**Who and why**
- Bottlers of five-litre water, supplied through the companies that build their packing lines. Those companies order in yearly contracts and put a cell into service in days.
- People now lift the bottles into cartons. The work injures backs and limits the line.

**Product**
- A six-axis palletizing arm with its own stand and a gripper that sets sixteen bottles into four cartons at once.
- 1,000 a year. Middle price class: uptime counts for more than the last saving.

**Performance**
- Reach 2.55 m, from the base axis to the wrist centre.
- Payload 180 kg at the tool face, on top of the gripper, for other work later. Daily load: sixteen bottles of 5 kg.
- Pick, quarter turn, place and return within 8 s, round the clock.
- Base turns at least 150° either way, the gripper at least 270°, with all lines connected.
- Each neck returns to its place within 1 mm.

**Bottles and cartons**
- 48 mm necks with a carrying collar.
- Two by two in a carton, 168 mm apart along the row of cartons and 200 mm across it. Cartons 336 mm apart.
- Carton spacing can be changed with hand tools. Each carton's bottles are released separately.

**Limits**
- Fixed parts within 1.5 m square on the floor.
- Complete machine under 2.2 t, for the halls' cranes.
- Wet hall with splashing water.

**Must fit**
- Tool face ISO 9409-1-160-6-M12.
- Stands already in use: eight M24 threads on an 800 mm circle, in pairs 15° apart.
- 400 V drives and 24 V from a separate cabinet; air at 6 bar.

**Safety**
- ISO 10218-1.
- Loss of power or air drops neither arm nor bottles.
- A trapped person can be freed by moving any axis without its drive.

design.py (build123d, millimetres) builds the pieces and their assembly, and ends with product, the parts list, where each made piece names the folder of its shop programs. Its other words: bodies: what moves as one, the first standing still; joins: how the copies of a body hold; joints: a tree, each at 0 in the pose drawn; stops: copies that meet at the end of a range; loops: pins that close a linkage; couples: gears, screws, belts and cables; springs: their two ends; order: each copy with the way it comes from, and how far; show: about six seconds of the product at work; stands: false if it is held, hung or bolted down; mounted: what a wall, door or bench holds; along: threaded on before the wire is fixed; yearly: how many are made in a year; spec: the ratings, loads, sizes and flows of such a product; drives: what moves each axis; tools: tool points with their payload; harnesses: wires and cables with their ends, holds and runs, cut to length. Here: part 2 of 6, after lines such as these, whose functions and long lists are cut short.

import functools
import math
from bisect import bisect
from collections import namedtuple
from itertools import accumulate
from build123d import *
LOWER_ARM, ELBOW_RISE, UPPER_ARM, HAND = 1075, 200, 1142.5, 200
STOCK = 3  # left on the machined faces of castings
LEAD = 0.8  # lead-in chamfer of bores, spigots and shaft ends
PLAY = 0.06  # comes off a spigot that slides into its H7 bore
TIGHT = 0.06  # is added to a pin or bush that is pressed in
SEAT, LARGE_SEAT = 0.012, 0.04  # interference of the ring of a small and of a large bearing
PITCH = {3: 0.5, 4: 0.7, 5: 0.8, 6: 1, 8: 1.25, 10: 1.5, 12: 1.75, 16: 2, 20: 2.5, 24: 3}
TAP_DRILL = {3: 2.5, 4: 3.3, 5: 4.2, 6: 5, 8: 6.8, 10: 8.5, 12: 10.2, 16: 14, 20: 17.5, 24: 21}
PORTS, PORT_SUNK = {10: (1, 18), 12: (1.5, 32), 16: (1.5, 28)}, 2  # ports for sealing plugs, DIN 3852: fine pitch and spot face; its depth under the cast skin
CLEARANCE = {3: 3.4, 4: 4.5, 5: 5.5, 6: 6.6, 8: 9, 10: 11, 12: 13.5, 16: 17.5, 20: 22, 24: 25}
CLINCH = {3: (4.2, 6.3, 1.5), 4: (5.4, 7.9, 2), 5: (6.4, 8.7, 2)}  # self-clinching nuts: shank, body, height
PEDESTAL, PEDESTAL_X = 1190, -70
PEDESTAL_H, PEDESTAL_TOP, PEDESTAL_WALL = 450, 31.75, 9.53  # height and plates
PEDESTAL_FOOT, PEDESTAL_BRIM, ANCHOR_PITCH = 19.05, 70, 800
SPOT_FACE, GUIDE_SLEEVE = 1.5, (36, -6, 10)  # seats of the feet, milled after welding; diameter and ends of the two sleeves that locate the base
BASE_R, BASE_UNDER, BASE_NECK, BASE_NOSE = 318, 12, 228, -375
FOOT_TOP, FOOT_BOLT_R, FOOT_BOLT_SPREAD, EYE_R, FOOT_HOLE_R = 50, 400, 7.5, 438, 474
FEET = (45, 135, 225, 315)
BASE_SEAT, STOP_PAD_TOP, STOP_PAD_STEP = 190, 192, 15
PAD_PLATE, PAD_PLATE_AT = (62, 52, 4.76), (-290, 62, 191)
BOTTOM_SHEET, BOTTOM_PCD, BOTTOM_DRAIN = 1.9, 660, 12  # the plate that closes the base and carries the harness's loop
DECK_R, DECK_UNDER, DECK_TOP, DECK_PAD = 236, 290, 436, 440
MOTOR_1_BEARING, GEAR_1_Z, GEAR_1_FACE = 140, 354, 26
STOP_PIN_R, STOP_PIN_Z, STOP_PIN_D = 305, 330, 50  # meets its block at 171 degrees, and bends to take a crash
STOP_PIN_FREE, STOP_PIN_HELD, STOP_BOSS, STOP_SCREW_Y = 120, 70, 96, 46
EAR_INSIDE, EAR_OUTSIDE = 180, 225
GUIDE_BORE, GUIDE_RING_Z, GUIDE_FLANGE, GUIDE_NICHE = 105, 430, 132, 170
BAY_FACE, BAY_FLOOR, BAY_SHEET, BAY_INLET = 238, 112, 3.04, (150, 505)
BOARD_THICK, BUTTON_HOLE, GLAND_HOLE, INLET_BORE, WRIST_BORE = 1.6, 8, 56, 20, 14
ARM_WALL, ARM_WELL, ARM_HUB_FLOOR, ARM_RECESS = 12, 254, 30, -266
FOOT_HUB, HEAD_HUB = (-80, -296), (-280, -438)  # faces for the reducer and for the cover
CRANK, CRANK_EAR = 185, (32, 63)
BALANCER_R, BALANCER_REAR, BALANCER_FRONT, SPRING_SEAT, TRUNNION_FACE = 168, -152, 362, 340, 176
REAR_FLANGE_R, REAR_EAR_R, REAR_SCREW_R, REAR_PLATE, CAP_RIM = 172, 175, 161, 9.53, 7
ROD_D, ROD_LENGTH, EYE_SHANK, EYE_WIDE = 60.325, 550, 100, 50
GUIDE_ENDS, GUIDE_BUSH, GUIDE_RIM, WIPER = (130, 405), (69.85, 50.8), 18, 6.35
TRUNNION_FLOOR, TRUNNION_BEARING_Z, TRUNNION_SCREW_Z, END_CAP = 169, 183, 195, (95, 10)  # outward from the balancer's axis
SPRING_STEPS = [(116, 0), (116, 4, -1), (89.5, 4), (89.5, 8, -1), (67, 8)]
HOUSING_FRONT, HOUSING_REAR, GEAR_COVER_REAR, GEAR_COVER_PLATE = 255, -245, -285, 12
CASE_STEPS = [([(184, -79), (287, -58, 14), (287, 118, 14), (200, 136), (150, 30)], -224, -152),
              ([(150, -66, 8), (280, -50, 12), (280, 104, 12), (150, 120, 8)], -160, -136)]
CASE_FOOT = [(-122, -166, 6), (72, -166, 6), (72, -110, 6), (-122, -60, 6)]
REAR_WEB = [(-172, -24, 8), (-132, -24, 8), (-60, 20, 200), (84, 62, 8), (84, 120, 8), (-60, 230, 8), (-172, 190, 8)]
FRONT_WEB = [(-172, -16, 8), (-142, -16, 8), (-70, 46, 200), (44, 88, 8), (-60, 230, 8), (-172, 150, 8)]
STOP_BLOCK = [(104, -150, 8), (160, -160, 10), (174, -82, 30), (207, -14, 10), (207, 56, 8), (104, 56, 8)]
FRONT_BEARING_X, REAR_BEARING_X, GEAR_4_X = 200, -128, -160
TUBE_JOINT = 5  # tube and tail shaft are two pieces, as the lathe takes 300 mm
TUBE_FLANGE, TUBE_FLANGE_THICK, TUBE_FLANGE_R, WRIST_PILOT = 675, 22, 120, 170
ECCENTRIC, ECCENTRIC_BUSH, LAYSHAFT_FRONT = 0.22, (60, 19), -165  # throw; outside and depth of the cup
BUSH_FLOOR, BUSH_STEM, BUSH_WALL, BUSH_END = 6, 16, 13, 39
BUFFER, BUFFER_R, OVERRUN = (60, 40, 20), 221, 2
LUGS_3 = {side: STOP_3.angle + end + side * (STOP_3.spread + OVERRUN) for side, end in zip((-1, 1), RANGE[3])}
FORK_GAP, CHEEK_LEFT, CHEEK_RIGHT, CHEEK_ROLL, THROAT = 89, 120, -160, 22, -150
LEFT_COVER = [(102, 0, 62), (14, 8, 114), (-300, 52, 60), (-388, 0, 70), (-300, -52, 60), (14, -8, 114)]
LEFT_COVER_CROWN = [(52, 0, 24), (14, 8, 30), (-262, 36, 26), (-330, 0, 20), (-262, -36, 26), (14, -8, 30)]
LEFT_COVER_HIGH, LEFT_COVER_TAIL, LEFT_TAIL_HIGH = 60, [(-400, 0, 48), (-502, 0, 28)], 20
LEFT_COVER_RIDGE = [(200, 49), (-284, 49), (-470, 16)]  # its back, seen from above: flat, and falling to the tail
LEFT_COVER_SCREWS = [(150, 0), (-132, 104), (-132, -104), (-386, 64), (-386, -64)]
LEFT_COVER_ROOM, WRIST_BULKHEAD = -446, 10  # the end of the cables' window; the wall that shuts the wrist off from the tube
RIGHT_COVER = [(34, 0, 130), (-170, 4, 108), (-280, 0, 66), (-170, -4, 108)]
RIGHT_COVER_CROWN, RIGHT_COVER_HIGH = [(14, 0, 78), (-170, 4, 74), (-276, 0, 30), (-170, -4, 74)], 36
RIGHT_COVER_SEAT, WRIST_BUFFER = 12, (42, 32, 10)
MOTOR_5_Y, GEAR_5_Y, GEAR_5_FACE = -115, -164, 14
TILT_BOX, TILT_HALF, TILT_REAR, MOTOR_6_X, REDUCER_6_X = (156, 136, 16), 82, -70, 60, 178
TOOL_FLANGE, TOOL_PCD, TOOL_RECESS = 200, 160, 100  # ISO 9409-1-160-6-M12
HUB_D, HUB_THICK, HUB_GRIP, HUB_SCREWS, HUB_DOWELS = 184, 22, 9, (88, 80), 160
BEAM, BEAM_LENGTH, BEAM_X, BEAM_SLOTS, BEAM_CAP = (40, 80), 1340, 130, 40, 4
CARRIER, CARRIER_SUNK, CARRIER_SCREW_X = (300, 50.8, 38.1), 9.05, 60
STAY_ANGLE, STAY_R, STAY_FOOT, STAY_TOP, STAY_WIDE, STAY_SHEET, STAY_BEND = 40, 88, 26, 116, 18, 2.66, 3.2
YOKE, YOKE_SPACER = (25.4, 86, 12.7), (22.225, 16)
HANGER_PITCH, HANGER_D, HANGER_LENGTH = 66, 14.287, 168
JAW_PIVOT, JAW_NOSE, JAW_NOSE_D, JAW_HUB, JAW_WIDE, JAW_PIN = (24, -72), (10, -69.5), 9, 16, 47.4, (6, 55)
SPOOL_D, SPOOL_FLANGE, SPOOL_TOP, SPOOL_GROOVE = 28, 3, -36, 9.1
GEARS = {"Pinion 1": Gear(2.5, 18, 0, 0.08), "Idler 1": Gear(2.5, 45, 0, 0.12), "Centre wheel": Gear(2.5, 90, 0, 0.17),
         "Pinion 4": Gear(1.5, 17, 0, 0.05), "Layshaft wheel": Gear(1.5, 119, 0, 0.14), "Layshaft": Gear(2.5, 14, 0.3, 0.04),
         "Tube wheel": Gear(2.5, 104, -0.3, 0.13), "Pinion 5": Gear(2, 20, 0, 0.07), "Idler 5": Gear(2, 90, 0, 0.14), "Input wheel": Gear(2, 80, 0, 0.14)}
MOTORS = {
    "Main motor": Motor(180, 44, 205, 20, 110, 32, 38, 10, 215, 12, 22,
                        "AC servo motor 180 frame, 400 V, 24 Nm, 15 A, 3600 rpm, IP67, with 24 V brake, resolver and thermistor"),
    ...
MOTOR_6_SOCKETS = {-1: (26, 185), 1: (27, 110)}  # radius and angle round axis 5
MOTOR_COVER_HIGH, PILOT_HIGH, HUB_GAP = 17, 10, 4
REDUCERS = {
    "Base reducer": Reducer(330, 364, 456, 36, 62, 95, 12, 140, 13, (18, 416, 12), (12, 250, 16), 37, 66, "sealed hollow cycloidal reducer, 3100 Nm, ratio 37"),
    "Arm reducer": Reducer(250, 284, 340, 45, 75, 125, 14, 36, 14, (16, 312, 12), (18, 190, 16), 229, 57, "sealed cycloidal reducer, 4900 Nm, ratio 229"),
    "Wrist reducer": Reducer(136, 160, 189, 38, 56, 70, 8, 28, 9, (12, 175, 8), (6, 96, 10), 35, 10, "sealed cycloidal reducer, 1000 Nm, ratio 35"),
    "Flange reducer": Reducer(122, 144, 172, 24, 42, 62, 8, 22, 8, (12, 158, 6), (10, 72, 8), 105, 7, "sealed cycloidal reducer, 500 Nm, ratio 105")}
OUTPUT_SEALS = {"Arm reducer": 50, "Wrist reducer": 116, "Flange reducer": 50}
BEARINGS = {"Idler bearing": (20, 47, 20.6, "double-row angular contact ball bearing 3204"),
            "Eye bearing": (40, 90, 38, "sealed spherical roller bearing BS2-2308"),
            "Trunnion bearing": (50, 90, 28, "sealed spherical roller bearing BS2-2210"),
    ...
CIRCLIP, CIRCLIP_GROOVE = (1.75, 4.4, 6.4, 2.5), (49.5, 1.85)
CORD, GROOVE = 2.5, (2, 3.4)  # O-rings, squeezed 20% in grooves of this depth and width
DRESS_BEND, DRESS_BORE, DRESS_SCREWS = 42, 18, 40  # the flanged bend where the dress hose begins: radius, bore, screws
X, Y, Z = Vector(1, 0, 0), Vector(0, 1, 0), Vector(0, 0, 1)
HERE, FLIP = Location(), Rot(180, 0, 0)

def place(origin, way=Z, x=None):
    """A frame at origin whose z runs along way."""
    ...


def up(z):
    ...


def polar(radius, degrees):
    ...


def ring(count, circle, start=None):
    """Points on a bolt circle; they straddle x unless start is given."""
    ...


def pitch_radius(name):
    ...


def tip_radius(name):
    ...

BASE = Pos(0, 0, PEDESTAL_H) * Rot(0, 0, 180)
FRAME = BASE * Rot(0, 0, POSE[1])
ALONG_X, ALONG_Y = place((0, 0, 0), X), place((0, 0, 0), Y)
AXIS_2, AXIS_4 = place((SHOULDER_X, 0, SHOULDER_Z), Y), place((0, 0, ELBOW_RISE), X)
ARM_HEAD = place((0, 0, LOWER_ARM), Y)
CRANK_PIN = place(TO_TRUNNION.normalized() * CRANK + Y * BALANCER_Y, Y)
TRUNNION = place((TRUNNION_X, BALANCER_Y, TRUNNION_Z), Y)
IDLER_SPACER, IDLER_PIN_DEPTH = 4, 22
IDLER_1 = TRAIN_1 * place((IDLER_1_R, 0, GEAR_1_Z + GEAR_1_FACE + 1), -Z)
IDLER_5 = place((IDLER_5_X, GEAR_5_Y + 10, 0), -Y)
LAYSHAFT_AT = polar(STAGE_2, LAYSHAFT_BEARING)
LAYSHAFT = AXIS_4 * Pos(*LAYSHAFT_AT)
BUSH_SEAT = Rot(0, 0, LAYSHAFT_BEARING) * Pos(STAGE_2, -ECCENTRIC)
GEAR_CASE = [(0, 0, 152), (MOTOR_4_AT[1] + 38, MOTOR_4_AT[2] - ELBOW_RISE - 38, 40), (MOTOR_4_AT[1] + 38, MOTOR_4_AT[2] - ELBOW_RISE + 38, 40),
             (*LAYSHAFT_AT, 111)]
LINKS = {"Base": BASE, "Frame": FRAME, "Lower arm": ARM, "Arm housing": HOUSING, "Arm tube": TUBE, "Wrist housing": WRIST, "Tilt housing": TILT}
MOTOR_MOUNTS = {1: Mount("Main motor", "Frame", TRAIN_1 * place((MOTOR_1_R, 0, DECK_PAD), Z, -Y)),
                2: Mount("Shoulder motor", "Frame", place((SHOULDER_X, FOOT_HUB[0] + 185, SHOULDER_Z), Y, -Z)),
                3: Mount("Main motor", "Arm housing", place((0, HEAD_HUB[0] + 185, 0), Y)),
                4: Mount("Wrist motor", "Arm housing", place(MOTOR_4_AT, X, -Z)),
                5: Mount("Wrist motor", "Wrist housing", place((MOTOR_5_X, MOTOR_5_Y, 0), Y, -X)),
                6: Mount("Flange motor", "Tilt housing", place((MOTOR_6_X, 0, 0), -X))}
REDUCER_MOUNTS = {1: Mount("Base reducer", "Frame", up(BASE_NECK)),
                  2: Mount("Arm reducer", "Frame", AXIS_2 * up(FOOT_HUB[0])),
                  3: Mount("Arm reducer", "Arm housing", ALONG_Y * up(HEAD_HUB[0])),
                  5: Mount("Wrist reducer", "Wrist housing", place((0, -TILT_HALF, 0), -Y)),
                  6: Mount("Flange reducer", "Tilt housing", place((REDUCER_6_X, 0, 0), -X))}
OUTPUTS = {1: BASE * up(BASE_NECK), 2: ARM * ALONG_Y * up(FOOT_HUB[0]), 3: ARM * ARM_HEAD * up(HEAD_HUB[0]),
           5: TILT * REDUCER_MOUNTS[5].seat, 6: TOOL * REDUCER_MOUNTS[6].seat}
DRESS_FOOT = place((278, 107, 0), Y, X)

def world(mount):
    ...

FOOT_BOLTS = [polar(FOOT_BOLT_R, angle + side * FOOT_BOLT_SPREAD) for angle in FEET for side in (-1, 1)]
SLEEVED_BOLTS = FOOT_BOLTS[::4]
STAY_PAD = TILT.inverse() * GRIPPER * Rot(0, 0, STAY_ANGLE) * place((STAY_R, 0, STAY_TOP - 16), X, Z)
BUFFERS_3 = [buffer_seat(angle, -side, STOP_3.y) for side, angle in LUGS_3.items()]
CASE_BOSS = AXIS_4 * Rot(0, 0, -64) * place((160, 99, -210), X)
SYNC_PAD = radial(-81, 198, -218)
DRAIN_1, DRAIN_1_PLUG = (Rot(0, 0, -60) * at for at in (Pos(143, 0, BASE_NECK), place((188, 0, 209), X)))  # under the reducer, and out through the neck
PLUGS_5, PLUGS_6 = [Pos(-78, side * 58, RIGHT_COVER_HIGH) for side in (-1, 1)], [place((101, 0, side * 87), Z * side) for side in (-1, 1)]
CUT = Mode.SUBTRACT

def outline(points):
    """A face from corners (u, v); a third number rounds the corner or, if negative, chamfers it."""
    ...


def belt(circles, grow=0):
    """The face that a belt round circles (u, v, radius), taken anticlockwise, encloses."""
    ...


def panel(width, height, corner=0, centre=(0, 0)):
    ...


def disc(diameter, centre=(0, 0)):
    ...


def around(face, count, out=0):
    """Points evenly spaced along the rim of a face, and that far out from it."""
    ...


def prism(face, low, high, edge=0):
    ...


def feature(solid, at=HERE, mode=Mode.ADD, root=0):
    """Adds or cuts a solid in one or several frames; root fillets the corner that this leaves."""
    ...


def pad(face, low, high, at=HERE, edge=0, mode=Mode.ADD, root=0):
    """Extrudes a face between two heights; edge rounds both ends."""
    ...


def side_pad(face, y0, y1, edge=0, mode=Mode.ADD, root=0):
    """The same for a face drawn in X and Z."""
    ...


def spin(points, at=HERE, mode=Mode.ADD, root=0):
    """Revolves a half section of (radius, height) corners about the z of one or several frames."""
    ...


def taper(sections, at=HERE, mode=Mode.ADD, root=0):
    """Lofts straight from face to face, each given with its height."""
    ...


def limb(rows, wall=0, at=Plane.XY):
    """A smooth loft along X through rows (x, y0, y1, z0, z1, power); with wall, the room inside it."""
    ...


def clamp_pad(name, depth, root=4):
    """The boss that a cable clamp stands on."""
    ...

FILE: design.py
@functools.cache
def arm_housing_casting():
    motor_face, waist = MOTOR_MOUNTS[3].seat.position.Y, [(0, 0, 116), *GEAR_CASE[1:]]
    with BuildPart() as part:
        spin([(0, -140), (103, -140), (103, 125, 30), (122, 170, 20), (122, HOUSING_FRONT + STOCK), (0, HOUSING_FRONT + STOCK)], AXIS_4)
        taper([(belt(GEAR_CASE), HOUSING_REAR - STOCK), (belt(GEAR_CASE), -188), (belt(waist), -136), (belt(waist, -8), -124)], AXIS_4, root=14)
        spin([(0, -236), (198, -236, 5), (198, -150, 16), (160, -124, 20), (146, motor_face - 10, 10), (0, motor_face - 10)], ALONG_Y)
        pad(outline([(-174, 40, 12), (-108, 40, 12), (-108, 106, 20), (-40, 112, 12), (-40, 280, 20), (-174, 190, 60)]), -196, 200, ALONG_X, edge=10)  # saddle
        feature(prism(panel(324, 50, 12, (22, -133)), 100, 300, 8) - ALONG_Y * prism(disc(318), -200, 0), mode=CUT)
        pad(outline(REAR_WEB), -203, -185, ALONG_X, edge=6)
        side_pad(outline([(-200, 44, 5), (-138, 62, 8), (-120, 104, 5), (-200, 104, 5)]), -22, -8, edge=4)  # rib under the gear case
        pad(outline(FRONT_WEB), 188, 208, ALONG_X, edge=6)
        side_pad(outline(STOP_BLOCK), -204, -144, edge=6)
        crest = Solid.revolve(Plane.XZ * outline([(174, -170), (201, -170, 2), (201, -128, 8), (178, -128, 6)]), 84, Axis.Z)
        feature(crest, ALONG_Y * Rot(0, 0, 98))  # the rear web runs on round the drum
        for corners, rear, front in CASE_STEPS:
            pad(outline(corners), rear, front, AXIS_4, edge=5)
        pad(outline(CASE_FOOT), HOUSING_REAR + 1, -212, AXIS_4, edge=3)
        pad(panel(28, 30, 4, (-106, 62)), -216, -190, ALONG_X)  # a bridge feeds the foot
        pad(panel(28, 42, 5), -8, 2, SYNC_PAD)
        pad(disc(20), -24, 0, place((-58, -98, -132), Y), edge=3)
        pad(disc(40), -64, 30, place((-116, -85, 100), Vector(0, *polar(1, -30))), mode=CUT)  # the saddle's core comes out here
        side_pad(Rot(0, 0, -22) * outline([(150, -100), (214, -94, 8), (240, 0, 220), (214, 94, 8), (150, 100)]), -232, -200, edge=4, root=3)
        pad(outline([(-50, 0), (20, 0, 3), (20, -22, 8), (-44, -96), (-50, -90)]), -BUFFER[0] / 2 + 2, BUFFER[0] / 2,
            [at * Plane((0, 0, 0), x_dir=Y * side, z_dir=X * side).location for side, at in zip(LUGS_3, BUFFERS_3)])  # lugs of the end stop
        pad(panel(184, 177, -6, (0, 3.5)), -14, STOCK, MOTOR_MOUNTS[3].seat)
        pad(panel(142, 142, -14), -15, STOCK, MOTOR_MOUNTS[4].seat)
        clamp_pad("elbow", 30)
        clamp_pad("side", 24, 0)
        clamp_pad("case", 22, 0)
        pad(disc(22), -14, 0, CASE_BOSS, edge=2)
        taper([(belt(GEAR_CASE, -15), HOUSING_REAR - 20), (belt(GEAR_CASE, -15), -194), (belt(waist, -15), -144), (belt(waist, -20), -139)], AXIS_4, CUT)
        pad(outline([(196, -62, 10), (272, -46, 10), (272, 105, 10), (196, 120, 10)]), -209, -166, AXIS_4, edge=6, mode=CUT)  # the corner is hollow
        pad(disc(180), GEAR_4_X, -130, AXIS_4, root=14)
        pad(disc(80), LAYSHAFT_FRONT, -130, LAYSHAFT, root=4)
        pad(disc(28), -32, -12, [MOTOR_MOUNTS[4].seat * Pos(*p) for p in ring(4, MOTORS["Wrist motor"].pcd)], edge=4)  # keep the motor's screws out of the oil
        spin([(0, -170), (72, -170), (72, REAR_BEARING_X - STOCK), (68, REAR_BEARING_X - STOCK), (68, -110), (90, -110, 8), (90, 130, 20), (96, 160, 20),
              (96, FRONT_BEARING_X + STOCK), (102, FRONT_BEARING_X + STOCK), (102, 270), (0, 270)], AXIS_4, CUT)
        spin([(0, -250), (182, -250), (182, -208, 4), (139, -208), (139, -184), (144, -180), (144, -146, 8), (128, -130, 8), (92, -130, 4), (86, -124, 4),
              (52, -124), (52, -80), (0, -80)], ALONG_Y, CUT)
        pad(disc(MOTORS["Wrist motor"].pilot - 2 * STOCK), -30, 10, MOTOR_MOUNTS[4].seat, mode=CUT)
    return part.part


@functools.cache
def gear_cover_casting():
    """In the frame of axis 4."""
    plate, hump = HOUSING_REAR - GEAR_COVER_PLATE, [(0, 0, 132), (*LAYSHAFT_AT, 48)]
    with BuildPart() as part:
        taper([(belt(GEAR_CASE), HOUSING_REAR + STOCK), (belt(GEAR_CASE, -1), plate)])
        taper([(belt(hump, 4), plate + 1), (belt(hump), plate - 3), (belt(hump, -2), GEAR_COVER_REAR + 4), (belt(hump, -6), GEAR_COVER_REAR)])
        pad(outline(CASE_FOOT), plate, HOUSING_REAR + STOCK)
        pad(outline([(-122, -166, 6), (-66, -166, 6), (-66, -146, 6), (-122, -112, 6)]), plate - 18, plate + 6, edge=3)  # lug on the foot
        spin([(0, -230), (110, -230), (107, -270, 8), (56, -270), (55, -300), (0, -300)], mode=CUT)
        spin([(0, -230), (23.5, -230), (22, -261, 3), (0, -261)], Pos(*LAYSHAFT_AT), CUT)
    return part.part


@functools.cache
def arm_tube_casting():
    back = TUBE_FLANGE - TUBE_FLANGE_THICK
    with BuildPart() as part:
        spin([(0, TUBE_JOINT - STOCK), (71, TUBE_JOINT - STOCK), (71, 190, 6), (78, 200), (78, 235), (93, 235), (93, 261), (106, 262), (106, 268, 4),
              (94, 281, 30), (90, back, 4), (TUBE_FLANGE_R, back, 3), (TUBE_FLANGE_R, TUBE_FLANGE + STOCK), (0, TUBE_FLANGE + STOCK)], ALONG_X * Rot(0, 0, 180))
        side_pad(panel(230, 46, 18, (410, 0)), 70, 99, edge=4, root=14)  # pad for the user's equipment
        clamp_pad("hose", 34)
        pad(panel(29, DRESS_SCREWS + 16, 6), -27, 0, DRESS_FOOT)
        spin([(0, -10), (40, -10), (40, 34, 3), (59, 34, 3), (59, 190, 30), (65, 205, 30), (65, 240, 10), (81, 256, 12), (78, 640, 20), (74, 660), (74, 690),
              (0, 690)], ALONG_X, CUT)
        side_pad(outline([(266, 85), (280, 74), (656, 66), (666, 74), (666, 85)]), -14, 14)  # a tapered rib feeds the collar
    return part.part


def dome(rim, crown, foot, shoulder, top, grow=0, rounds=()):
    """A wall that rises from a rim to its shoulder and slopes in to a crown; rounds: the radii at the shoulder and at the crown."""
    levels = ((rim, grow, foot), (rim, grow - 1, shoulder), (crown, grow, top))
    solid = Solid.make_loft([(up(z) * belt(circles, more)).outer_wire() for circles, more, z in levels], ruled=True)
    for z, radius in zip((shoulder, top), rounds):
        solid = solid.fillet(radius, [edge for edge in solid.edges() if all(abs(edge.position_at(t).Z - z) < 0.01 for t in (0, 0.5, 1))])
    return solid


@functools.cache
def wrist_housing_casting():
    flange = TUBE_FLANGE - UPPER_ARM
    rows = [(flange + 14, -112, 112, -112, 112, 2), (-415, -122, 113, -108, 108, 3), (-370, -134, 114, -107, 107, 7), (-300, -138, 114, -108, 108, 8),
            (-120, -138, 114, -108, 108, 8)]
    with BuildPart() as part:
        add(limb(rows))
        spin([(0, flange - 6 - STOCK), (88, flange - 6 - STOCK), (88, flange - STOCK), (TUBE_FLANGE_R - 1, flange - STOCK), (TUBE_FLANGE_R - 1, flange + 26, 8),
              (100, flange + 50), (0, flange + 50)], ALONG_X * Rot(0, 0, 45), root=14)
        for rim, at, face, shoulder, radius in ((LEFT_COVER, ALONG_Y * FLIP, -CHEEK_LEFT, -105, 30), (RIGHT_COVER, ALONG_Y, CHEEK_RIGHT, -114, 60)):
            feature(dome(rim, [(x, z, r - CHEEK_ROLL) for x, z, r in rim], face - STOCK, shoulder, -76, rounds=[radius]), at)  # the cheeks roll in to the fork
        pad(disc(38), -30, -5, [MOTOR_MOUNTS[5].seat * Pos(*p) for p in ring(4, MOTORS["Wrist motor"].pcd)[::3]], edge=4)  # bosses for the motor's screws
        side_pad(outline([(180, -130), (180, 130), (THROAT - 44, 130), (THROAT, 54, 20), (THROAT, -54, 20), (THROAT - 44, -130)]), -FORK_GAP, FORK_GAP, edge=6,
                 mode=CUT)
        # rooms for motor 5, the cables and the gears
        taper([(panel(156, 156, 12), -4), (panel(186, 186, 24), 90), (panel(186, 186, 24), 190), (panel(160, 160, 24), 215), (panel(160, 160, 24), 250)],
              MOTOR_MOUNTS[5].seat, CUT)
        cored, floor = GLAND_HOLE / 2 - STOCK, flange - 6 + WRIST_BULKHEAD
        spin([(0, flange - 20), (cored, flange - 20), (cored, floor), (60, floor, 20), (87, flange + 14, 6), (87, -405, 20), (72, -385), (72, -340), (0, -340)],
             ALONG_X, CUT)
        side_pad(belt([(-340, 0, 56), (LEFT_COVER_ROOM + 38, 0, 38)]), 0, 140, mode=CUT)
        pad(panel(142, 142, -14), -10, STOCK, MOTOR_MOUNTS[5].seat, root=3)
        pad(disc(MOTORS["Wrist motor"].pilot - 2 * STOCK), -60, 10, MOTOR_MOUNTS[5].seat, mode=CUT)
        side_pad(belt(RIGHT_COVER, -15), CHEEK_RIGHT - 20, -136, edge=4, mode=CUT)
        pad(disc(44), -25, STOCK, IDLER_5, root=3)
        pad(disc(28), -29, -8, [MOTOR_MOUNTS[5].seat * Pos(*p) for p in ring(4, MOTORS["Wrist motor"].pcd)[1:3]],
            edge=4)  # keep the motor's screws out of the oil
        side_pad(disc(186), -150, -123, mode=CUT)
        side_pad(disc(154), -150, 0, mode=CUT)
        side_pad(disc(120), 0, 140, mode=CUT)
    return part.part


@functools.cache
def left_cover_casting():
    """Its rim lies on z = 0."""
    above = outline([*LEFT_COVER_RIDGE, (-470, 90), (200, 90)])
    with BuildPart() as room:
        add(dome(LEFT_COVER, LEFT_COVER_CROWN, -5, 19, LEFT_COVER_HIGH - 2, -7))
        side_pad(Pos(0, -5) * above, -150, 150, mode=CUT)
        spin([(0, -6), (12, -6), (14, 60), (0, 60)], [Pos(*p) for p in LEFT_COVER_SCREWS], CUT)
    with BuildPart() as part:
        add(dome(LEFT_COVER, LEFT_COVER_CROWN, -STOCK, 22, LEFT_COVER_HIGH, rounds=[16]))
        side_pad(above, -150, 150, mode=CUT)
        add(dome(LEFT_COVER_TAIL, [(x, z, r - 14) for x, z, r in LEFT_COVER_TAIL], -STOCK, 9, LEFT_TAIL_HIGH, rounds=[8, 8]))
        add(room.part, mode=CUT)
    return part.part


@functools.cache
def right_cover_casting():
    with BuildPart() as part:
        add(dome(RIGHT_COVER, RIGHT_COVER_CROWN, -STOCK, 20, RIGHT_COVER_HIGH, rounds=[14, 30]))
        taper([(belt(RIGHT_COVER, -15), -5), (belt(RIGHT_COVER, -16), 19.5), (belt(RIGHT_COVER_CROWN, -2), RIGHT_COVER_HIGH - 6)], mode=CUT)
        spin([(0, -15), (11, -15), (12, -4), (0, -4)], PLUGS_5)
    return part.part


@functools.cache
def tilt_housing_casting():
    nose = REDUCER_6_X - REDUCERS["Flange reducer"].flange_to
    with BuildPart() as part:
        pad(panel(*TILT_BOX), TILT_REAR - STOCK, 72, ALONG_X)
        spin([(0, 20), (66, 20), (86, 58, 20), (86, nose + STOCK), (0, nose + STOCK)], ALONG_X * Rot(0, 0, 90), root=4)
        side_pad(disc(140), -TILT_HALF - STOCK, TILT_HALF + STOCK, root=4)
        pad(disc(22), -8, 0, PLUGS_6)
        pad(panel(34, STAY_WIDE + 2, 4), -8, 0, STAY_PAD)
        pad(panel(117, 112, 6, (1.5, 0)), TILT_REAR - 10, MOTOR_6_X - STOCK, ALONG_X, mode=CUT)
        spin([(0, 50), (32, 50), (32, 90), (66, 90, 8), (69, 112), (69, 150), (0, 150)], ALONG_X, CUT)
        side_pad(disc(118), 0, 100, mode=CUT)
    return part.part


@functools.cache
def motor_cap_casting():
    """Closes the tilt housing over motor 6."""
    with BuildPart() as part:
        taper([(panel(*TILT_BOX), -STOCK), (panel(155, 135, 16), 6)])
        taper([(panel(122, 122, -30), 6), (panel(119, 119, -29), 42), (panel(111, 111, -27), 46)])
        taper([(panel(112, 112, -27), -5), (panel(108, 108, -26), 41)], mode=CUT)
    return part.part


@functools.cache
def motor_cover_casting(kind):
    motor = MOTORS[kind]
    with BuildPart() as part:
        taper([(panel(motor.width, motor.width, -motor.corner), -STOCK), (panel(motor.width - 2, motor.width - 2, -motor.corner), MOTOR_COVER_HIGH)])
        fillet(part.edges().filter_by_position(Axis.Z, 0, 50), 5)
        spin([(0, -5), (motor.width / 2 - 14, -5), (motor.width / 2 - 16, MOTOR_COVER_HIGH - 6, 4), (0, MOTOR_COVER_HIGH - 6)], mode=CUT)
    return part.part


# ---------------------------------------------------------------- what is milled on the castings

# Both are cut from the +z side of their frame down to its origin. A seat may leave a spigot standing in its middle.
Seat = namedtuple("Seat", "what at diameter depth fit spigot")
Land = namedtuple("Land", "what at width height depth")


def seat(what, at, diameter, floor, mouth, fit=False, spigot=0):
    return Seat(what, at * up(floor) * (HERE if mouth > floor else FLIP), diameter, abs(mouth - floor), fit, spigot)


def land(what, at, width, height, depth=STOCK + 1):
    return Land(what, at, width, height, depth)


def motor_seats(axis, width, height, wall, off=0):
    motor, at = MOTORS[MOTOR_MOUNTS[axis].kind], MOTOR_MOUNTS[axis].seat
    return [land(f"motor {axis} face", at * Pos(0, off), width, height), seat(f"motor {axis} pilot", at, motor.pilot, -wall, 0, True)]


def reducer_seats(axis, face, bore_to, stock=STOCK + 1):
    reducer, at = REDUCERS[REDUCER_MOUNTS[axis].kind], REDUCER_MOUNTS[axis].seat
    level, out = (reducer.flange_from, 1) if axis == 5 else (reducer.flange_to, -1)
    return [seat(f"reducer {axis} face", at, face, level, level + out * stock), seat(f"reducer {axis} bore", at, reducer.body, bore_to, level, True)]


def bush_seats(at, mouth):
    outside = -BUSH_FLOOR - BUSH_WALL
    return [seat("layshaft bush bore", at, ECCENTRIC_BUSH[0], -BUSH_FLOOR, mouth, True), seat("seat of the bush's nut", at, 28, outside, outside - 12)]


def hub_seats(hub, faces):
    inner, outer = faces
    return [seat("reducer face", hub, 272, inner, inner + 4), seat("cover face", hub, 300, outer, outer - 4),
            seat("floor for the screws", hub, 221, inner - ARM_HUB_FLOOR, inner - ARM_HUB_FLOOR - 4)]


def width(bearing):
    return BEARINGS[bearing][2]


WRIST_FLANGE = TUBE_FLANGE - UPPER_ARM
SUPPORT_Y, SLEEVE_RING_Y = TILT_HALF - width("Support bearing"), FORK_GAP + 8
SHIM = 0.5  # chosen on assembly, to set the play of the layshaft's bearings
SHIM_X = HOUSING_REAR - width("Layshaft bearing") - SHIM
JOURNAL, BUSH_BORE = BEARINGS["Layshaft bearing"][0] + SEAT, BEARINGS["Layshaft bearing"][1] - SEAT
BUSH_PLACES = {"Arm housing": BUSH_SEAT * up(LAYSHAFT_FRONT + width("Layshaft bearing")) * Rot(0, 180, 0), "Gear cover": BUSH_SEAT * up(SHIM_X)}
FRONT_SHOULDER = FRONT_BEARING_X + width("Front bearing")
ON_PEDESTAL, STOP_PIN = Pos(-PEDESTAL_X, 0, PEDESTAL_TOP - SPOT_FACE), Pos(STOP_PIN_R, 0, STOP_PIN_Z)
RIGHT_COVER_SCREWS, RIGHT_COVER_NOTCHES = (around(belt(RIGHT_COVER, -7.5), 10, out) for out in (0, 3.5))
EARS, TRUNNIONS = [TRUNNION, TRUNNION * FLIP], [ALONG_Y, ALONG_Y * FLIP]
MILLED = {
    "Base": [seat("neck face", HERE, 362, BASE_NECK, BASE_NECK + 4), seat("seat for the screws", HERE, 280, BASE_SEAT, BASE_SEAT - 4),
             seat("seat of the drain seal", DRAIN_1, 16.5, -GROOVE[0], 0),
             *[seat("foot pad", Pos(*p), 72, 0, -4) for p in FOOT_BOLTS], *[seat("bolt seat", Pos(*p), 48, FOOT_TOP, FOOT_TOP + 3) for p in FOOT_BOLTS],
             *[seat("guide sleeve bore", Pos(*p), GUIDE_SLEEVE[0], GUIDE_SLEEVE[2] + 0.5, 0, True) for p in SLEEVED_BOLTS]],
    "Pedestal top": [*[seat("foot seat", ON_PEDESTAL * Pos(*p), 80, 0, SPOT_FACE) for p in FOOT_BOLTS],
                     *[seat("guide sleeve bore", ON_PEDESTAL * Pos(*p), GUIDE_SLEEVE[0], GUIDE_SLEEVE[1], 0, True) for p in SLEEVED_BOLTS]],

    "Frame": [*motor_seats(1, 196, 196, 36), seat("cable guide face", HERE, GUIDE_FLANGE + 2, DECK_PAD, DECK_PAD + 4),
              seat("cable guide bore", HERE, GUIDE_BORE, 419, DECK_PAD, True),
              *reducer_seats(1, 458, 89), seat("idler boss", IDLER_1, 26.2, 0, 4), seat("stop pin boss", STOP_PIN, STOP_BOSS + 2, 0, -4),
              seat("stop pin bore", STOP_PIN, STOP_PIN_D, STOP_PIN_HELD, 0, True),
              *motor_seats(2, 196, 196, 36), *reducer_seats(2, 352, 101), land("bay face", place((194, BAY_FACE, 468), Y), 350, 240),
              *[cut for ear in EARS for cut in (seat("end cap bore", ear, END_CAP[0], EAR_OUTSIDE - END_CAP[1], EAR_OUTSIDE, True),
                                                seat("trunnion bearing bore", ear, 90, TRUNNION_BEARING_Z - 0.5, EAR_OUTSIDE - END_CAP[1], True))]],
    "Lower arm": [*hub_seats(ALONG_Y, FOOT_HUB), *hub_seats(ARM_HEAD, HEAD_HUB), seat("crank pin head", CRANK_PIN, 64, -CRANK_EAR[1], -CRANK_EAR[1] - 10),
                  seat("crank pin bore", CRANK_PIN, 50, 1 - CRANK_EAR[0], -CRANK_EAR[1], True),
                  seat("crank sleeve face", CRANK_PIN, 58, CRANK_EAR[1], CRANK_EAR[1] + 8),
                  seat("crank sleeve bore", CRANK_PIN, 50, CRANK_EAR[0] - 1, CRANK_EAR[1], True)],
    "Balancer housing": [seat("rear face", HERE, 398, BALANCER_REAR, BALANCER_REAR - 4), seat("guide face", HERE, 198, BALANCER_FRONT, BALANCER_FRONT + 4),
                         seat("guide bore", HERE, 120, SPRING_SEAT - 15, BALANCER_FRONT, True),
                         *[cut for side in TRUNNIONS for cut in (seat("trunnion face", side, 114, TRUNNION_FACE, TRUNNION_FACE + 4),
                                                                 seat("trunnion pin bore", side, 50, TRUNNION_FLOOR, TRUNNION_FACE, True))]],
    "Rod eye": [land("side", ALONG_Y * Pos(0, 20, EYE_WIDE / 2), 140, 185),
                seat("bearing bore", ALONG_Y, 90 - LARGE_SEAT, -width("Eye bearing") / 2, EYE_WIDE / 2, True),
                land("end", up(-EYE_SHANK) * FLIP, 84, 72)],
    "Arm housing": [*motor_seats(3, 188, 180, 31, 4), *reducer_seats(3, 346, 101), *motor_seats(4, 200, 146, 26),
                    seat("front face", AXIS_4, 246, HOUSING_FRONT, HOUSING_FRONT + 4),
                    seat("front bearing bore", AXIS_4, 210 - LARGE_SEAT, FRONT_BEARING_X, HOUSING_FRONT, True),
                    land("cover face", AXIS_4 * Pos(62, 22, HOUSING_REAR) * FLIP, 450, 370),
                    seat("rear bearing bore", AXIS_4, 150 - LARGE_SEAT, REAR_BEARING_X, GEAR_4_X, True),
                    *bush_seats(AXIS_4 * BUSH_PLACES["Arm housing"], width("Layshaft bearing"))],
    "Gear cover": [land("joint face", Pos(62, 18, HOUSING_REAR), 450, 380), *bush_seats(BUSH_PLACES["Gear cover"], HOUSING_REAR - SHIM_X),
                   seat("seal bore", HERE, 120, GEAR_COVER_REAR + 12, GEAR_COVER_REAR, True)],
    "Eccentric bush": [seat("bearing bore", Pos(0, ECCENTRIC), BUSH_BORE, 0, ECCENTRIC_BUSH[1], True)],
    "Arm tube": [seat("rear face", ALONG_X, 146, TUBE_JOINT, TUBE_JOINT - 4), seat("tail shaft pilot", ALONG_X, 86, TUBE_JOINT + 7, TUBE_JOINT, True),
                 seat("bearing shoulder", ALONG_X, 200, FRONT_SHOULDER, FRONT_SHOULDER - 4, spigot=156),
                 seat("bearing journal", ALONG_X, 200, FRONT_SHOULDER, 190, True, 150 + LARGE_SEAT),
                 seat("seal journal", ALONG_X, 220, 261, FRONT_SHOULDER, True, 180),
                 seat("wrist face", ALONG_X, 244, TUBE_FLANGE, TUBE_FLANGE + 4), seat("wrist pilot", ALONG_X, WRIST_PILOT, TUBE_FLANGE - 7, TUBE_FLANGE, True)],
    "Wrist housing": [seat("spigot end", ALONG_X, 180, WRIST_FLANGE - 6, WRIST_FLANGE - 10),
                      seat("flange face", ALONG_X, 242, WRIST_FLANGE, WRIST_FLANGE - 6, True, WRIST_PILOT - 3 * PLAY),
                      seat("gland bore", ALONG_X, GLAND_HOLE, WRIST_FLANGE - 5 + WRIST_BULKHEAD, WRIST_FLANGE - 6, True),
                      land("left cheek", ALONG_Y * Pos(-145, 0, CHEEK_LEFT), 640, 260),
                      seat("support sleeve bore", ALONG_Y, 126, FORK_GAP - 1, CHEEK_LEFT, True),
                      *motor_seats(5, 148, 148, 23), land("right cheek", ALONG_Y * Pos(-91, 0, CHEEK_RIGHT) * FLIP, 530, 280),
                      *reducer_seats(5, 191, 6, 18), seat("idler boss", IDLER_5, 46, 0, 4)],
    "Left cover": [land("joint face", Pos(-182, 0) * FLIP, 716, 260), *[seat("screw head", Pos(*p), 14, 10, 36) for p in LEFT_COVER_SCREWS]],
    "Right cover": [land("joint face", Pos(-91, 0) * FLIP, 530, 280),
                    *[seat("screw head", Pos(*p), 18, RIGHT_COVER_SEAT, 28) for p in RIGHT_COVER_NOTCHES]],
    "Tilt housing": [*reducer_seats(6, 174, 66), land("cap face", ALONG_X * up(TILT_REAR) * FLIP, 176, 150), *motor_seats(6, 108, 108, 32),
                     seat("reducer 5 face", ALONG_Y, 166, -TILT_HALF, -TILT_HALF - 8), seat("support face", ALONG_Y, 142, TILT_HALF, TILT_HALF + 5),
                     seat("support bearing bore", ALONG_Y, 125 - SEAT, SUPPORT_Y, TILT_HALF, True)],
    "Adapter hub": [seat("screw head", Pos(*p), 20, -HUB_GRIP, -HUB_THICK) for p in ring(6, TOOL_PCD, 0)],
    "Cross bar": [seat("screw head", Pos(x, 0), 15, CARRIER_SUNK, 0) for x in (-BEAM_X, BEAM_X)],
    "Motor cap": [land("joint face", FLIP, 170, 150)],
    "Main motor cover": [land("joint face", FLIP, 190, 190)],
    "Wrist motor cover": [land("joint face", FLIP, 150, 150)]}

# ---------------------------------------------------------------- half sections of the turned pieces, as (radius, height)


def bush_section(bore, outside, low, high):
    return [(bore / 2, low, -0.5), (outside / 2, low, -LEAD), (outside / 2, high, -LEAD), (bore / 2, high, -0.5)]


def groove(bore, middle, over=-PLAY):
    """The corners of an O-ring's groove in a spigot."""
    rim, floor, low, high = (bore + over) / 2, bore / 2 - GROOVE[0], middle - GROOVE[1] / 2, middle + GROOVE[1] / 2
    return [(rim, low), (floor, low), (floor, high), (rim, high)]


def pinion_section(name, kind, start, end, screw, sunk=0):
    """A pinion that bottoms on its motor's shaft; its teeth run from start to end, below the flange face."""
    motor, tip, neck = MOTORS[kind], tip_radius(name), pitch_radius(name) - 1.25 * GEARS[name].module - 0.3
    hub, hole = motor.shaft * 0.75, CLEARANCE[screw] / 2
    pocket = [(hole, sunk - end), (7, sunk - end), (7, -end)] if sunk else [(hole, -end)]
    return [*pocket, (tip, -end, -0.5), (tip, -start), (neck, -start), (neck, -motor.reach - 4), (hub, -motor.reach - 4), (hub, -HUB_GAP, -LEAD),
            (motor.shaft / 2, -HUB_GAP, -LEAD), (motor.shaft / 2, -motor.reach), (hole, -motor.reach)]


PINIONS = {1: ("Pinion 1", "Main motor", DECK_PAD - GEAR_1_Z - GEAR_1_FACE, DECK_PAD - GEAR_1_Z, 8, 9),
           4: ("Pinion 4", "Wrist motor", 60, 82, 6, 0), 5: ("Pinion 5", "Wrist motor", MOTOR_5_Y - GEAR_5_Y + 1, 65, 6, 0)}
IDLER_END, IDLER_BORE = IDLER_SPACER + width("Idler bearing"), BEARINGS["Idler bearing"][1] - SEAT
# Each idler holds its bearing between a shoulder and a circlip.
IDLER_HUB_R, IDLER_HUB_END, IDLER_GROOVE_END = 32, 30.5, IDLER_END + CIRCLIP_GROOVE[1]
IDLER_HUB = [(IDLER_HUB_R, IDLER_HUB_END, -LEAD), (IDLER_BORE / 2, IDLER_HUB_END, -LEAD), (IDLER_BORE / 2, IDLER_GROOVE_END),
             (CIRCLIP_GROOVE[0] / 2, IDLER_GROOVE_END), (CIRCLIP_GROOVE[0] / 2, IDLER_END), (IDLER_BORE / 2, IDLER_END),
             (IDLER_BORE / 2, IDLER_SPACER), (20.5, IDLER_SPACER)]
BUSH_OUTSIDE, BUSH_RING_Z = ECCENTRIC_BUSH[0] - 0.02, -12
# The wheels of axes 4 and 5 are shrunk on, so that friction carries the reversing torque and the keys only back it up.
LAYSHAFT_SEAT, INPUT_SEAT = 28 + LARGE_SEAT, 20.03
TRUNNION_HEAD = TRUNNION_BEARING_Z + width("Trunnion bearing")
FRONT_BUSH_Z = GUIDE_ENDS[1] - WIPER - GUIDE_BUSH[1]
TUBE_WHEEL = (-240, -200)
LAYSHAFT_WHEEL = (-197, -175)
SPOOL_LOW, SPOOL_HIGH = (JAW_NOSE[1] + side * SPOOL_GROOVE / 2 for side in (-1, 1))
TURNED = {
    **{spec[0]: pinion_section(*spec) for spec in PINIONS.values()},
    "Idler 1": [(20.5, 1), (tip_radius("Idler 1"), 1, -0.5), (tip_radius("Idler 1"), 1 + GEAR_1_FACE, -0.5), (IDLER_HUB_R, 1 + GEAR_1_FACE), *IDLER_HUB],
    "Idler 5": [(20.5, 1), (IDLER_HUB_R, 1, -LEAD), (IDLER_HUB_R, 10), (tip_radius("Idler 5"), 10, -0.5), (tip_radius("Idler 5"), IDLER_END, -0.5),
                (IDLER_HUB_R, IDLER_END), *IDLER_HUB],
    "Idler pin": [(4.5, -IDLER_PIN_DEPTH), (10 + SEAT / 2, -IDLER_PIN_DEPTH, -LEAD), (10 + SEAT / 2, IDLER_END), (13, IDLER_END), (13, IDLER_END + 3, -0.5),
                  (7, IDLER_END + 3),
                  (7, IDLER_END - 5), (4.5, IDLER_END - 5)],
    "Idler spacer": bush_section(20.2, 26, 0, IDLER_SPACER),
    "Centre wheel": [(56, 4), (69, 4), (69, 0, -LEAD), (tip_radius("Centre wheel"), 0, -0.5), (tip_radius("Centre wheel"), GEAR_1_FACE, -0.5),
                     (56, GEAR_1_FACE, -LEAD)],
    "Input wheel": bush_section(20, 2 * tip_radius("Input wheel"), 0, GEAR_5_FACE),
    "Tube wheel": bush_section(100, 2 * tip_radius("Tube wheel"), *TUBE_WHEEL),
    "Wheel spacer": bush_section(100.1, 110, TUBE_WHEEL[1], GEAR_4_X),
    "Layshaft wheel": [(14, LAYSHAFT_WHEEL[0], -LEAD), (tip_radius("Layshaft wheel"), LAYSHAFT_WHEEL[0], -0.5),
                       (tip_radius("Layshaft wheel"), LAYSHAFT_WHEEL[1], -0.5),
                       (28, LAYSHAFT_WHEEL[1]), (28, LAYSHAFT_FRONT - 4), (19, LAYSHAFT_FRONT), (14, LAYSHAFT_FRONT, -0.5)],
    "Layshaft": [(0, HOUSING_REAR - 19), (JOURNAL / 2, HOUSING_REAR - 19, -LEAD), (JOURNAL / 2, HOUSING_REAR), (tip_radius("Layshaft"), HOUSING_REAR, -2),
                 (tip_radius("Layshaft"), LAYSHAFT_WHEEL[0], -0.5), (LAYSHAFT_SEAT / 2, LAYSHAFT_WHEEL[0]), (LAYSHAFT_SEAT / 2, LAYSHAFT_FRONT - 0.5, -0.5),
                 (JOURNAL / 2, LAYSHAFT_FRONT - 0.5), (JOURNAL / 2, LAYSHAFT_FRONT + 19, -LEAD), (0, LAYSHAFT_FRONT + 19)],
    "Eccentric bush": [(0, -BUSH_END), (6, -BUSH_END, -1), (6, -21), (4.7, -21), (4.7, -18), (BUSH_STEM / 2 - 0.1, -18, -LEAD),
                       *groove(BUSH_STEM, BUSH_RING_Z, -0.2), (BUSH_STEM / 2 - 0.1, -BUSH_FLOOR), (BUSH_OUTSIDE / 2, -BUSH_FLOOR, -LEAD),
                       (BUSH_OUTSIDE / 2, ECCENTRIC_BUSH[1], -0.5), (22, ECCENTRIC_BUSH[1]), (22, -2), (0, -2)],
    "Tail shaft": [(35, GEAR_COVER_REAR, -4), (47.5, GEAR_COVER_REAR, -2), (47.5, -262), (50, -262, -1.5), (50, -243), (48.5, -243), (48.5, -238), (50, -238),
                   (50, -237), (50 + LARGE_SEAT / 2, -236), (50 + LARGE_SEAT / 2, TUBE_JOINT - 18),
                   (70, TUBE_JOINT - 18, -LEAD), (70, TUBE_JOINT, -LEAD), (43 - PLAY / 2, TUBE_JOINT), (43 - PLAY / 2, TUBE_JOINT + 6, -LEAD),
                   (35, TUBE_JOINT + 6, -2)],
    "Cable guide": [(46.5, 205, -2), ((GUIDE_BORE - PLAY) / 2, 205, -2), *groove(GUIDE_BORE, GUIDE_RING_Z), ((GUIDE_BORE - PLAY) / 2, DECK_PAD),
                    (GUIDE_FLANGE / 2, DECK_PAD, -0.5), (GUIDE_FLANGE / 2, DECK_PAD + 6, -LEAD), (46.5, DECK_PAD + 6, -5)],
    "Stop pin": [(0, -STOP_PIN_FREE), ((STOP_PIN_D - PLAY) / 2, -STOP_PIN_FREE, -3), ((STOP_PIN_D - PLAY) / 2, STOP_PIN_HELD, -2), (0, STOP_PIN_HELD)],
    "Guide sleeve": bush_section(26, GUIDE_SLEEVE[0] - 0.02, *GUIDE_SLEEVE[1:]),
    "Trunnion pin": [(8.75, TRUNNION_FLOOR + 0.5), (25 - SEAT / 2, TRUNNION_FLOOR + 0.5, -LEAD), (25 - SEAT / 2, TRUNNION_HEAD), (29, TRUNNION_HEAD),
                     (29, TRUNNION_HEAD + 6, -LEAD), (13, TRUNNION_HEAD + 6, -0.5), (13, TRUNNION_SCREW_Z), (8.75, TRUNNION_SCREW_Z)],
    "Trunnion spacer": bush_section(50.1, 62, TRUNNION_FACE, TRUNNION_BEARING_Z),
    "Crank pin": [(0, -CRANK_EAR[1] - 8), (31, -CRANK_EAR[1] - 8, -1.5), (31, -CRANK_EAR[1], -0.5), (25 + TIGHT / 2, -CRANK_EAR[1]),
                  (25 + TIGHT / 2, -width("Eye bearing") / 2, -LEAD),
                  (20.01, -width("Eye bearing") / 2), (20.01, CRANK_EAR[1] - 2, -2), (0, CRANK_EAR[1] - 2)],
    "Crank sleeve": bush_section(40, 50 + TIGHT, width("Eye bearing") / 2, CRANK_EAR[1]),
    "Piston": [(12.5, -25), (40, -25), (51, -14), (138, -14, -LEAD), (138, 0, -LEAD), *SPRING_STEPS, (67, 30, -4), (30.2, 30, -LEAD), (30.2, 0), (12.5, 0)],
    "Rod guide": [(32, GUIDE_ENDS[0] + GUIDE_BUSH[1]), (GUIDE_BUSH[0] / 2, GUIDE_ENDS[0] + GUIDE_BUSH[1]), (GUIDE_BUSH[0] / 2, GUIDE_ENDS[0], -LEAD),
                  (44, GUIDE_ENDS[0], -3), (44, 315), (60 - PLAY / 2, 338),
                  (60 - PLAY / 2, BALANCER_FRONT), (88, BALANCER_FRONT, -LEAD), (88, BALANCER_FRONT + GUIDE_RIM, -2), (60, BALANCER_FRONT + GUIDE_RIM),
                  (46, GUIDE_ENDS[1]), (GUIDE_BUSH[0] / 2, GUIDE_ENDS[1], -LEAD), (GUIDE_BUSH[0] / 2, FRONT_BUSH_Z), (32, FRONT_BUSH_Z)],
    "Balancer cap": [(0, 17), (24, 17), (24, 0, -LEAD), (90, 0), (90, CAP_RIM, -1.5), (66, CAP_RIM), (38, 21), (0, 21)],
    "Support sleeve": [(42, SUPPORT_Y, -2), (49.99, SUPPORT_Y, -LEAD), (49.99, TILT_HALF + 1), (53, TILT_HALF + 1), (53, FORK_GAP),  # its bearing floats
                       (63 - PLAY / 2, FORK_GAP, -LEAD), *groove(126, SLEEVE_RING_Y), (63 - PLAY / 2, CHEEK_LEFT),
                       (80, CHEEK_LEFT, -0.5), (80, CHEEK_LEFT + 6, -LEAD), (58, CHEEK_LEFT + 6), (42, 98)],
    "Tool flange": [(0, -13), (TOOL_RECESS / 2, -13), (TOOL_RECESS / 2, REDUCER_6_X - HAND, -LEAD), (TOOL_FLANGE / 2, REDUCER_6_X - HAND, -1.5),
                    (TOOL_FLANGE / 2, -5, -1.5), (60, -5), (60, 0, -0.5),
                    (20 - PLAY / 2, 0), (20 - PLAY / 2, 4, -LEAD), (0, 4)],
    "Adapter hub": [(0, -HUB_THICK), (HUB_D / 2, -HUB_THICK, -LEAD), (HUB_D / 2, 0, -LEAD), ((TOOL_RECESS - PLAY) / 2, 0), ((TOOL_RECESS - PLAY) / 2, 5, -LEAD),
                    (44, 5), (44, 0), (0, 0)],
    "Hanger": [(0, -HANGER_LENGTH), (HANGER_D / 2, -HANGER_LENGTH, -0.5), (HANGER_D / 2, 0), (3.8, 0), (3.8, 3), (5, 3), (5, 16, -1), (0, 16)],
    "Yoke spacer": bush_section(CLEARANCE[12], YOKE_SPACER[0], 0, YOKE_SPACER[1]),
    "Jaw spool": [(0, SPOOL_LOW - SPOOL_FLANGE), (SPOOL_D / 2 - 1, SPOOL_LOW - SPOOL_FLANGE, -0.5), (SPOOL_D / 2 - 1, SPOOL_LOW), (5, SPOOL_LOW), (5, SPOOL_HIGH),
                  (SPOOL_D / 2, SPOOL_HIGH), (SPOOL_D / 2, SPOOL_HIGH + SPOOL_FLANGE, -0.5), (8.5, SPOOL_HIGH + SPOOL_FLANGE), (8.5, SPOOL_TOP, -0.5),
                  (0, SPOOL_TOP)]}
# Threads cut on the lathe: diameter, pitch, start, end
TURNED_THREADS = {"Tail shaft": (100, 2, -262, -243), "Hanger": (10, 1.5, 16, 3), "Eccentric bush": (12, 1.75, -BUSH_END, -21)}
# Parallel keys, DIN 6885: shaft, width, height, depth in the shaft, length, middle
KEYS = {"Tube key": (100, 22, 14, 9, 36, -219), "Layshaft key": (28, 8, 7, 4, 22, -181)}
KEYWAY_CORNER, TUBE_KEYS = 4, [HERE, Rot(0, 0, 180)]

# ---------------------------------------------------------------- copies, and the holes that their fasteners need

# Cap screws are of class 12.9. Every screw, stud, plug and hanger is set with locking compound, which is not drawn
Copy = namedtuple("Copy", "piece at body")
Drilling = namedtuple("Drilling", "at diameter depth thread thread_depth reamed pitch sunk", defaults=(0, 0, False, 0, 0))  # goes in along -z
Unit = namedtuple("Unit", "parts fixed moving")
COPIES, HOLES, STANDARD, FASTENED, NUTS, JOINS = {}, {}, {}, {}, {}, []


def named(piece):
    return [name for name, copy in COPIES.items() if copy.piece == piece]


def put(piece, at, body, pressed=None):
    """Places one more copy of a piece, and gives its name."""
    name = f"{piece}-{len(named(piece)) + 1}"
    COPIES[name] = Copy(piece, at, body)
    if pressed:
        JOINS.append([name, pressed, "press"])
    return name


def drill(copy, at, *sizes, **more):
    """A hole at a place in the product; a piece takes its holes from its first copy."""
    if copy.endswith("-1"):
        HOLES.setdefault(COPIES[copy].piece, []).append(Drilling(COPIES[copy].at.inverse() * at, *sizes, **more))


def tap(copy, at, thread, engaged):
    deep = math.ceil(engaged + 2 * PITCH[thread])
    drill(copy, at, TAP_DRILL[thread], math.ceil(deep + 2 * PITCH[thread]), thread, deep)


def standard(kind, size, at, body, pressed=None):
    word = {"ISO4762": "Screw", "ISO4017": "Bolt", "ISO7380": "Button screw", "ISO7089": "Washer", "ISO2338": "Dowel", "ORING": "O-ring", "ISO4026": "Plug",
            "STANDOFF": "Standoff", "CLINCH": "Clinch nut", "STUD": "Earth stud", "ISO7040": "Nut", "ISO4032": "Nut", "ISO4035": "Thin nut"}[kind]
    STANDARD[f"{word} {size}"] = f"{kind} {size}"
    return put(f"{word} {size}", at, body, pressed)


def fasten(joint, thread, length, at, points, through, into, kind="ISO4762", sheet=0, wall=0):
    """Screws whose heads bear on z = 0 of a frame; through lists the clamped copies with their thickness.

    A sheet gets clinch nuts on its far side; a wall is tapped right through."""
    FASTENED.setdefault(joint, [])
    for point in points:
        head, grip = at * Pos(*point), 0
        FASTENED[joint].append(standard(kind, f"M{thread}x{length}", head, COPIES[into].body))
        for copy, thick in through:
            if copy:
                drill(copy, head * up(-grip), CLEARANCE[thread], thick + 1)
            grip += thick
        if sheet:
            drill(into, head * up(-grip), CLINCH[thread][0], sheet + 1)
            NUTS.setdefault(into, []).append(standard("CLINCH", f"M{thread}", head * up(-grip - sheet) * FLIP, COPIES[into].body, into))
        else:
            tap(into, head * up(-grip), thread, wall or length - grip)


def slot_screw(joint, length, at, copy, thick, kind="ISO4762"):
    """Screws a copy to a nut in the slot of a profile, whose face is z = 0 of a frame."""
    fasten(joint, 8, length, at * up(thick), [(0, 0)], [(copy, thick)], put("Slot nut", at, COPIES[copy].body), kind)


def dowel(joint, size, length, at, points, fast, free, relieved=False):
    """Dowels across z = 0 of a frame, pressed into the copy below it.

    relieved: the first of several locates, or else the spigot in the middle; the others are diamond pins, whose relief looks toward it,
    and which the floors of their two holes keep in place."""
    deep = length // 2 + 2
    datum, rounds = points[0] if points[1:] else (0, 0), bool(points[1:]) if relieved else len(points)
    FASTENED[joint] = [standard("ISO2338", f"{size}x{length}", at * Pos(*p, -length / 2), COPIES[fast].body, fast) for p in points[:rounds]]
    for u, v in points[rounds:]:
        toward = Rot(0, 0, math.degrees(math.atan2(v - datum[1], u - datum[0])))
        FASTENED[joint].append(put(f"Diamond pin {size}x{2 * deep}", at * Pos(u, v, -deep) * toward, COPIES[fast].body, fast))
    for p in points:
        drill(fast, at * Pos(*p), size, deep, 0, 0, True)
        drill(free, at * Pos(*p) * FLIP, size, deep, 0, 0, True)


def screw_in(piece, at, into, thread, engaged):
    tap(into, at, thread, engaged)
    return put(piece, at, COPIES[into].body)


def port(piece, at, into, thread, wall):
    """A plug in a fine thread through a wall."""
    pitch = PORTS[thread][0]
    drill(into, at, thread - pitch, wall + 4 * pitch, thread, wall + 2 * pitch if wall < 40 else 20, pitch=pitch)
    return put(piece, at, COPIES[into].body)


def faced_port(piece, at, into, thread, wall):
    """The same with a milled seat for the plug's seal."""
    MILLED[COPIES[into].piece].append(seat(f"seat of the {piece.lower()}", COPIES[into].at.inverse() * at, PORTS[thread][1], -PORT_SUNK, 6))
    return port(piece, at * up(-PORT_SUNK), into, thread, wall)


def vent(at, sheet, thick):
    """A venting plug in a sheet, and its nut."""
    drill(sheet, at, 12.3, thick + 1)
    return [put("Breather", at, COPIES[sheet].body), standard("ISO4035", "M12x1.5", at * up(-thick) * FLIP, COPIES[sheet].body)]


def o_ring(bore, at, body):
    return standard("ORING", f"{bore - 2 * GROOVE[0]}x{CORD}", at, body)


def case_groove(kind):
    """The height of the O-ring on the spigot of a reducer's case."""
    return REDUCERS[kind].flange_from - 10 if kind == "Wrist reducer" else REDUCERS[kind].flange_to + 10


def bearing(kind, at, shaft, housing, tight=("inner", "outer")):
    return [put(f"{kind} {side}", at, COPIES[on].body, on if side in tight else None) for side, on in (("inner", shaft), ("outer", housing))]


def meshing(gear, at, mate):
    """Turns a gear on its axis until it meshes with a copy that is already placed."""
    other = COPIES[mate]
    toward, back = (other.at.inverse() * at).position, (at.inverse() * other.at).position
    hand = round(at.z_axis.direction.dot(other.at.z_axis.direction))
    roll = hand * math.degrees(math.atan2(toward.Y, toward.X)) * GEARS[other.piece].teeth
    return at * Rot(0, 0, math.degrees(math.atan2(back.Y, back.X)) + (180 + roll) / GEARS[gear].teeth)


def posts(reducer):
    """Pairs of points on the three posts of a reducer's carrier."""
    return [[polar(reducer.output_bolts[1] / 2, angle + side * 12) for side in (-1, 1)] for angle in (60, 180, 300)]


def crank_circle(reducer):
    return (reducer.bore / 2 + reducer.output / 2 - reducer.race) / 2


def motor_levels(motor):
    """Heights of the front shield's back, the rear shield's front, the brake and the resolver."""
    return 24, motor.length - 72, motor.length - 58, motor.length - 30


def socket(axis, which):
    """The mouth of a motor's power (-1) or resolver (1) socket."""
    return world(MOTOR_MOUNTS[axis]) * socket_on(MOTOR_MOUNTS[axis].kind, which)


def socket_on(kind, which):
    motor = MOTORS[kind]
    if kind == "Flange motor":
        x, z = polar(*MOTOR_6_SOCKETS[which])
        return place((motor.width / 2 + 4, -z, MOTOR_6_X - x), X)
    return place((motor.width / 2 + 14, which * 20, motor.length - 26), X)


# Pedestal
put("Pedestal foot", BASE * Pos(PEDESTAL_X, 0, -PEDESTAL_H), "base")
put("Pedestal top", BASE * ON_PEDESTAL.inverse(), "base")
for turn in range(4):
    wall = put("Pedestal wall", BASE * Pos(PEDESTAL_X, 0, PEDESTAL_FOOT - PEDESTAL_H) * Rot(0, 0, 90 * turn) * place((PEDESTAL / 2 - 10 - PEDESTAL_WALL, 0, 0),
                                                                                                                     X), "base")
    JOINS += [[wall, "Pedestal foot-1", "weld"], [wall, "Pedestal top-1", "weld"]]  # 6 mm MIG fillets

# Links
for casting, link in zip(LINKS, ("base", "frame", "lower arm", "housing", "tube", "tube", "tilt")):
    put(casting, LINKS[casting], link)
put("Tool flange", OUTPUTS[6], "tool")
for p in SLEEVED_BOLTS:
    put("Guide sleeve", BASE * Pos(*p), "base")
for p in FOOT_BOLTS:
    standard("ISO7089", "M24", BASE * Pos(*p, FOOT_TOP), "base")
fasten("feet", 24, 100, BASE * up(FOOT_TOP + 4), FOOT_BOLTS, [(None, 4), ("Base-1", FOOT_TOP)], "Pedestal top-1", "ISO4017")
for angle in FEET:
    screw_in("Lifting eye", BASE * Pos(*polar(EYE_R, angle), FOOT_TOP + 2) * Rot(0, 0, 90), "Base-1", 16, 27)
BOTTOM, BOTTOM_SCREWS, PAD = BASE * up(BASE_UNDER - BOTTOM_SHEET), [polar(BOTTOM_PCD / 2, angle) for angle in FEET], BASE * Pos(*PAD_PLATE_AT)
fasten("bottom plate", 6, 12, BOTTOM * FLIP, BOTTOM_SCREWS, [(put("Bottom plate", BOTTOM, "base"), BOTTOM_SHEET)], "Base-1", "ISO7380")
fasten("pad plate", 6, 12, PAD * up(PAD_PLATE[2]), ring(2, 40, 0), [(put("Pad plate", PAD, "base"), PAD_PLATE[2])], "Base-1", "ISO7380")
fasten("stop pin", 10, 35, FRAME * STOP_PIN * place((0, STOP_SCREW_Y, 44), Y), [(0, 0)], [("Frame-1", STOP_SCREW_Y - STOP_PIN_D / 2)],
       put("Stop pin", FRAME * STOP_PIN, "frame"))
fasten("cable guide", 5, 16, FRAME * up(DECK_PAD + 6), ring(4, 119, 0), [(put("Cable guide", FRAME, "frame"), 6)], "Frame-1")
GUIDE_RING = o_ring(GUIDE_BORE, FRAME * up(GUIDE_RING_Z), "frame")

# Reducers: the body that turns the input, the copy on the output, and the lengths of the case's and the output's screws
REDUCER, CRANKS, CASE_RINGS, OUTPUT_RINGS = {}, {}, {}, {}
for axis, (fast, driven, case_screw, output_screw, grip) in {1: ("centre wheel", "Base-1", 45, 60, BASE_NECK - BASE_SEAT),
                                                             2: ("rotor 2", "Lower arm-1", 50, 55, ARM_HUB_FLOOR),
                                                             3: ("rotor 3", "Lower arm-1", 50, 55, ARM_HUB_FLOOR),
                                                             5: ("input wheel", "Tilt housing-1", 30, 80, 0),
                                                             6: ("rotor 6", "Tool flange-1", 30, 25, 13)}.items():
    kind, holder = REDUCER_MOUNTS[axis].kind, f"{REDUCER_MOUNTS[axis].casting}-1"
    reducer, at, output, still, turning = REDUCERS[kind], world(REDUCER_MOUNTS[axis]), OUTPUTS[axis], COPIES[holder].body, COPIES[driven].body
    case, carrier = put(f"{kind} case", at, still), put(f"{kind} carrier", output, turning)
    CRANKS[axis] = [put(f"{kind} crank", output * Pos(*p), turning) for p in ring(3, 2 * crank_circle(reducer), 0)]
    inside = [*[put(f"{kind} main bearing", at * up(share * reducer.length), still) for share in (0.15, 0.77)],
              *[put(f"{kind} disc", output * Rot(0, 0, 120 * k) * up(share * reducer.length), turning) for k, share in enumerate((0.34, 0.56))]]
    gear = put(f"{kind} input gear", at if axis in (1, 5) else Location(at.position, world(MOTOR_MOUNTS[axis]).orientation), fast)
    REDUCER[axis] = Unit([case, carrier, gear, *CRANKS[axis], *inside], case, gear)
    CASE_RINGS[axis] = o_ring(reducer.body, at * up(case_groove(kind)), still)
    if kind in OUTPUT_SEALS:
        OUTPUT_RINGS[axis] = standard("ORING", f"{OUTPUT_SEALS[kind]}x{CORD}", output * up(GROOVE[0] / 2), turning)
    count, circle, thread = reducer.case_bolts
    heads = at * up(reducer.flange_to) if axis == 5 else at * up(reducer.flange_from) * FLIP
    fasten(f"case {axis}", thread, case_screw, heads, ring(count, circle), [(case, reducer.flange_to - reducer.flange_from)], holder)
    count, circle, thread = reducer.output_bolts
    if axis == 5:
        fasten("output 5", thread, output_screw, output * up(reducer.length - 4), sum(posts(reducer), []), [(carrier, reducer.length - 4)], driven)
        dowel("dowels 5", 10, 24, output * FLIP, ring(3, circle, 0), carrier, driven, True)
    else:
        fasten(f"output {axis}", thread, output_screw, output * up(-grip) * FLIP, ring(count, circle), [(driven, grip)], carrier)
    if axis < 5:
        dowel(f"dowels {axis}", 12, 30, output * FLIP, ring(2, circle - 56, 90), carrier, driven, True)
put("Guide seal", OUTPUTS[1], "base", "Base reducer carrier-1")

# Gears of axes 1 and 5
put("Centre wheel", FRAME * up(GEAR_1_Z), "centre wheel")
